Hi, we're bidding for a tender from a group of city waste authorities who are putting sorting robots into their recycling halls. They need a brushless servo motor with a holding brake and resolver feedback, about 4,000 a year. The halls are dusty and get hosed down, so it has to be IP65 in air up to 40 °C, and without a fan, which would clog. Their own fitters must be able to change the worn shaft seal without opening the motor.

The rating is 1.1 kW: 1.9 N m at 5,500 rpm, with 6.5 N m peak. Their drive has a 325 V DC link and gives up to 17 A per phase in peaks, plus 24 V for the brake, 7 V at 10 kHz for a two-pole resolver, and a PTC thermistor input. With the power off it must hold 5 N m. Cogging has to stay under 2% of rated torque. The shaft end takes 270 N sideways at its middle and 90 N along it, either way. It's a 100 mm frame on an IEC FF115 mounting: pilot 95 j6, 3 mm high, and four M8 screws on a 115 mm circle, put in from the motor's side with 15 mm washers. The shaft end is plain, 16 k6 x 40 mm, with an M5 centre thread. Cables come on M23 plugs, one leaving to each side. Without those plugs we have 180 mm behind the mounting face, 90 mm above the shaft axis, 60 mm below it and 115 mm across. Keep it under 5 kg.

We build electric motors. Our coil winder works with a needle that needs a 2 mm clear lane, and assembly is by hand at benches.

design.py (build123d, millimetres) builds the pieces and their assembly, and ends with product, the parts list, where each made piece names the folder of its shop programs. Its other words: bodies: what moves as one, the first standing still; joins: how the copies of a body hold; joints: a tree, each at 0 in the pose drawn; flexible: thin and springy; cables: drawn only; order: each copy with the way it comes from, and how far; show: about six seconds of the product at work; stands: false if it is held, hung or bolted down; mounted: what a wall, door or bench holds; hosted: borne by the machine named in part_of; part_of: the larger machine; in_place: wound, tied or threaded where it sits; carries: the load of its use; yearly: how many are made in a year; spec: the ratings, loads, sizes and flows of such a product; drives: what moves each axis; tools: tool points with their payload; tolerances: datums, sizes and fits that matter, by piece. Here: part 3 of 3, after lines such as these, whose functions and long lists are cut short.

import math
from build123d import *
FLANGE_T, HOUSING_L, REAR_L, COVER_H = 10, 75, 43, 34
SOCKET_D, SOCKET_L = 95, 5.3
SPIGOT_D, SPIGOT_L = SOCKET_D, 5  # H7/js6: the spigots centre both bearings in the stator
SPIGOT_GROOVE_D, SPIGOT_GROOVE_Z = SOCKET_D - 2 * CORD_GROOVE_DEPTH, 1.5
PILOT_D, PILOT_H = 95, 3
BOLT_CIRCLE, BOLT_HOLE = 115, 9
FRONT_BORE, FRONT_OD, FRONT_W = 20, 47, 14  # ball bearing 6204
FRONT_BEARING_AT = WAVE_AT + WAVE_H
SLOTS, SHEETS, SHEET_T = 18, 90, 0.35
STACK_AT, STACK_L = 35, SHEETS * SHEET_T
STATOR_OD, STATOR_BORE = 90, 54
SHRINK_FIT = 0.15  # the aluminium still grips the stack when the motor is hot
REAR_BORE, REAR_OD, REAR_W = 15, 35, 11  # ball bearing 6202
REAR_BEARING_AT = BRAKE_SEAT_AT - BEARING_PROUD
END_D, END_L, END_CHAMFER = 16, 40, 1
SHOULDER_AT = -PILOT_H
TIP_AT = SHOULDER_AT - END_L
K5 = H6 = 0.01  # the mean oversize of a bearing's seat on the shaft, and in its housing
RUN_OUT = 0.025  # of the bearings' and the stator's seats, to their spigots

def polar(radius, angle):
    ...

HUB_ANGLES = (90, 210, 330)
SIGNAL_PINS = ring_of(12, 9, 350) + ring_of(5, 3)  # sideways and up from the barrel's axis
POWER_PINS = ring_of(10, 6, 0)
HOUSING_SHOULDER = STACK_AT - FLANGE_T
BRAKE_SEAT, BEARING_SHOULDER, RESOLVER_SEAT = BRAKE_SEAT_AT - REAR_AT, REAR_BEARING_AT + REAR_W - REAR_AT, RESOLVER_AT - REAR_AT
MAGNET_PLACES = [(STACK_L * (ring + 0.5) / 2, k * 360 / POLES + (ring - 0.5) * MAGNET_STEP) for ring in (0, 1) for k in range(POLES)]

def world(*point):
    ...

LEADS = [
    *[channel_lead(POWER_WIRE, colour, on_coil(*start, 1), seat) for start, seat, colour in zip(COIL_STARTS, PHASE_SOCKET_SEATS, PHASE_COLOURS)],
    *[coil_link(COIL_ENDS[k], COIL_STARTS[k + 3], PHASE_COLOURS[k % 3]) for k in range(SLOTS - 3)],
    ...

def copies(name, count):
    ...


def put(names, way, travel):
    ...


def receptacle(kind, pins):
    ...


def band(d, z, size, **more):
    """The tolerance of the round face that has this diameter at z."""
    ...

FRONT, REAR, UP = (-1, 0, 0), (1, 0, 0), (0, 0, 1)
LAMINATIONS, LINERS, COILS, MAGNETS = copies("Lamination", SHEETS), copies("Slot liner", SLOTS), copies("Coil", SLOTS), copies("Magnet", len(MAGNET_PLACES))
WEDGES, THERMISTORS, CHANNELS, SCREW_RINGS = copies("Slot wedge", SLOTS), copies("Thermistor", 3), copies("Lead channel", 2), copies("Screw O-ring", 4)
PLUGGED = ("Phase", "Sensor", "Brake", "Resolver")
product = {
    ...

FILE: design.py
    # Every screw is set with threadlocker, except the earth screw, and the vent plug with sealant; neither is listed
    "joins": [
        *[[a, b, "glue"] for a, b in zip(LAMINATIONS, LAMINATIONS[1:])],  # bonding varnish
        *[[name, "Stator housing-1", "press"] for name in LAMINATIONS],  # the hot housing is shrunk on
        *[[name, "Potting-1", "glue"] for name in (*LINERS, *WEDGES, *COILS, *copies("End insulator", 2), *THERMISTORS, *CHANNELS, "Stator housing-1")],
        ["Phase socket-1", "Lead channel-1", "glue"], ["Sensor socket-1", "Lead channel-2", "glue"],
        ["Brake socket-1", "Brake body-1", "glue"], ["Resolver socket-1", "Resolver stator-1", "glue"],  # by the makers of these units
        *[[f"{kind} plug-1", f"{kind} socket-1", "snap"] for kind in PLUGGED],
        *[[name, "Rear cover-1", "press"] for name in SCREW_RINGS],
        *[[name, "Shaft-1", "press"] for name in ("Rotor core-1", *copies("Balance plate", 2), "Front bearing inner-1", "Rear bearing inner-1")],
        *[[name, other, "glue"] for name in MAGNETS for other in ("Rotor core-1", "Rotor band-1")],
        *[[name, "Rotor band-1", "glue"] for name in copies("Balance plate", 2)],
        *[[name, "Rear housing-1", "press"] for name in copies("Lead bush", 2)],
        ["Shaft seal-1", "Front flange-1", "press"],
        ["Dowel-1", "Stator housing-1", "press"], ["Dowel-2", "Stator housing-1", "press"], ["Dowel-3", "Rear housing-1", "press"], ["Dowel-4", "Rear housing-1", "press"],
        ["Warning film-1", "Stator housing-1", "glue"], ["Rating plate-1", "Stator housing-1", "glue"],
    ],
    "joints": [{"name": "shaft", "type": "hinge", "on": "frame", "moves": "rotor", "at": list(world(0, 0, 0)), "axis": list(REAR)}],
    # 0.50 N m/A when hot: 1.9 N m at 4 A and 5,500 rpm (180 V between lines), 2.6 N m at 5.3 A in stall, 6.5 N m at 15 A; it cogs by under 1%
    "drives": [{"joint": "shaft", "by": ["Coil-1", "Magnet-1"], "rated": 1.9, "peak": 6.5, "speed": 33000, "brake": True}],
    "tools": [{"on": "Shaft-1", "at": list(world(0, 0, SHOULDER_AT - END_L / 2)), "payload_kg": 27}],
    # The drive, with its fuses, overcurrent trip and stop circuit, stands in a cabinet; the leads end at the two receptacles.
    # Each receptacle comes with its leads crimped on. They pass its bush and a window of the web, and end under the cover, where their spare length lies.
    # Motor: three phases from the drive's 325 V link, 5.3 A steady and 15 A peak, on 1 mm2 leads from three 28 A power pins to the phase plug,
    #   and from its socket along a channel to coils 1, 2 and 3; links put every third coil in series, and two more close the star.
    # Earth: 1 mm2 from the power receptacle's earth pin to a terminal with its own screw, on a bare boss of the rear housing.
    # Brake: 24 V, 0.67 A from the drive's brake output, on two 0.5 mm2 leads from the power receptacle to the brake plug; it holds without current.
    # Resolver: 7 V at 10 kHz from the drive's resolver input; signal pins 1 and 2 cosine, 3 and 4 sine, 5 and 6 excitation, to the resolver plug.
    # Thermistors: three in series, to the drive's temperature input on signal pins 7 and 9, by the sensor plug and a channel of their own.
    "cables": LEADS,
    "order": [
        {"put": ["Shaft-1"]},
        put("Balance plate-1", REAR, 120),
        put("Rotor core-1", REAR, 120),
        put("Balance plate-2", REAR, 95),
        *[put(name, (0, *polar(1, a)), 15) for name, (_, a) in zip(MAGNETS, MAGNET_PLACES)],  # a comb spaces them while the glue sets
        {"put": ["Rotor band-1"], "in_place": "wound"},
        {"group": "rear end", "steps": [
            {"put": ["Rear housing-1"]},
            put("Dowel-3", REAR, 20),
            put("Dowel-4", FRONT, 40),
            put(copies("Lead bush", 2), UP, 12),
            put(copies("Connector O-ring", 2), UP, 10),
            put(receptacle("Signal", SIGNAL_PINS), UP, 15),  # the housing is still open at both ends, and the leads are drawn back through their windows
            put(receptacle("Power", POWER_PINS), UP, 40),
            put(copies("Connector screw", 8), UP, 45),
            put(["Rear bearing inner-1", "Rear bearing outer-1"], FRONT, 50),
            put("Bearing retainer-1", FRONT, 40),
            put(copies("Retainer screw", 3), REAR, 35),
            put(["Brake body-1", "Brake socket-1"], FRONT, 45),
            put(copies("Brake screw", 4), REAR, 45),
        ]},
        # The shims are picked now, from two gaugings: pole face to the rear bearing's inner ring, under the wave spring's 160 N, and the armature's length.
        put("Shim-1", REAR, 75),
        put("Key-1", UP, 20),
        put("Brake armature-1", REAR, 75),
        put("Shim-2", REAR, 55),
        put("Circlip-1", REAR, 55),  # the rotor is now balanced to G2.5, with key and armature on it
        put(["Front bearing inner-1", "Front bearing outer-1"], FRONT, 80),  # after balancing, since it covers the front plate's holes
        put("@rear end", REAR, 75),  # pressed on by the inner ring; with the front still open, a dial gauge checks the armature's stroke
        put("Tab washer-1", REAR, 30),
        put("Shaft nut-1", REAR, 30),
        {"group": "stator", "steps": [
            {"put": LAMINATIONS[:1]},
            *[put(name, REAR, 5) for name in LAMINATIONS[1:]],
            put(LINERS, REAR, 35),
            put("End insulator-1", FRONT, 10),
            put("End insulator-2", REAR, 10),
            {"put": COILS, "in_place": "wound"},
            put(WEDGES, REAR, 45),
            put("Stator housing-1", FRONT, 70),  # at 190 C, clocked to the teeth by its dowel holes
            put(THERMISTORS, REAR, 30),
            put(CHANNELS, REAR, 30),  # the potting mandrel holds them in place
            {"put": ["Potting-1"], "in_place": "poured"},
            put("Phase socket-1", (0, 1, 0), 10),
            put("Sensor socket-1", (0, -1, 0), 10),
            put("Vent plug-1", (0, -1, 0), 25),
            put("Dowel-1", FRONT, 15),
            put("Dowel-2", REAR, 15),
            put("Housing O-ring-1", FRONT, 10),
            put("Housing O-ring-2", REAR, 10),
        ]},
        put("@stator", FRONT, 140),
        {"group": "front end", "steps": [{"put": ["Front flange-1"]}, put("Spring shim-1", REAR, 25), put("Wave spring-1", REAR, 25)]},
        put("@front end", FRONT, 80),
        put(copies("Tie screw", 4), FRONT, 140),
        put("Shaft seal-1", FRONT, 60),  # over a fitting sleeve
        put(["Resolver stator-1", "Resolver socket-1", "Resolver rotor-1"], REAR, 25),
        put("Resolver washer-1", REAR, 10),
        put("Resolver screw-1", REAR, 15),
        *[{"put": [name], "path": [[0, *polar(3, a)], [20, 0, 0]]} for name, a in zip(copies("Resolver clamp", 3), HUB_ANGLES)],
        put(copies("Clamp screw", 3), REAR, 30),
        put("Contact washer-1", REAR, 35),
        put("Earth terminal-1", REAR, 35),
        put("Earth washer-1", REAR, 35),
        put("Earth screw-1", REAR, 45),
        *[put(f"{kind} plug-1", REAR, 15) for kind in PLUGGED],
        put("Cover gasket-1", REAR, 35),
        {"group": "cover", "steps": [{"put": ["Rear cover-1"]}, put(SCREW_RINGS, FRONT, 10)]},
        put("@cover", REAR, 35),
        put(copies("Cover screw", 4), REAR, 45),
        put("Warning film-1", UP, 40),
        put("Rating plate-1", (0, 1, 0), 10),
    ],
    "show": [
        {"move": {"shaft": 90}, "seconds": 1},
        {"move": {"shaft": -180}, "seconds": 1},
        {"move": {"shaft": 1440}, "seconds": 2.5, "steady": True},
        {"move": {"shaft": 0}, "seconds": 1.5},
    ],
    "stands": False,
    "mounted": ["Front flange-1"],
    "part_of": "servo axis of a machine or robot",
    "carries": [{"on": ["Shaft-1"], "newtons": 270}],
    # The bands lie on the sizes as drawn: bearing seats come to H6, journals to k5, the shaft end to k6 and the pilot to j6.
    "tolerances": {
        "Front flange": {"features": [
            band(SOCKET_D, FLANGE_T - SOCKET_L / 2, "H7"), band(FRONT_OD + H6, FRONT_BEARING_AT + FRONT_W / 2, "JS6", position=RUN_OUT), band(PILOT_D, -PILOT_H / 2, [-0.009, 0.013]),
        ]},
        "Stator housing": {"features": [
            *[band(SPIGOT_D, z, "js6") for land in (SPIGOT_GROOVE_Z / 2, SPIGOT_L - 1) for z in (-land, HOUSING_L + land)],  # on both sides of each O-ring
            band(STATOR_OD, HOUSING_SHOULDER + STACK_L / 2, "H6", position=RUN_OUT),
        ]},
        "Rear housing": {"features": [band(SOCKET_D, SOCKET_L / 2, "H7"), band(REAR_OD + H6, BEARING_SHOULDER - REAR_W / 2, "JS6", position=RUN_OUT)]},
        "Shaft": {"features": [
            band(END_D + K5, SHOULDER_AT - END_L / 2, [-0.009, 0.002]), band(FRONT_BORE + K5, FRONT_BEARING_AT + FRONT_W / 2, "h5"), band(REAR_BORE + K5, REAR_BEARING_AT + REAR_W / 2, "h5"),
        ]},
        "Lamination": {"features": [band(STATOR_OD + SHRINK_FIT, SHEET_T / 2, [-0.025, 0.07])]},
    },
    "spec": {
        "grams": 4200,  # 3.6 kg for the motor and 0.6 kg for its brake
        "volts": 325, "watts": 1100, "ip": 65,
        "mates": [["Front flange-1", f"PCD {BOLT_CIRCLE}"], ["Shaft-1", "M5"], ["Signal sleeve-1", "M23x1"], ["Power sleeve-1", "M23x1"]],
        "loads": [{"joint": "shaft", "newton_metres": 6.5}, {"on": "Shaft-1", "newtons": 90, "way": list(REAR), "at": list(world(0, 0, TIP_AT))}],
    },
}
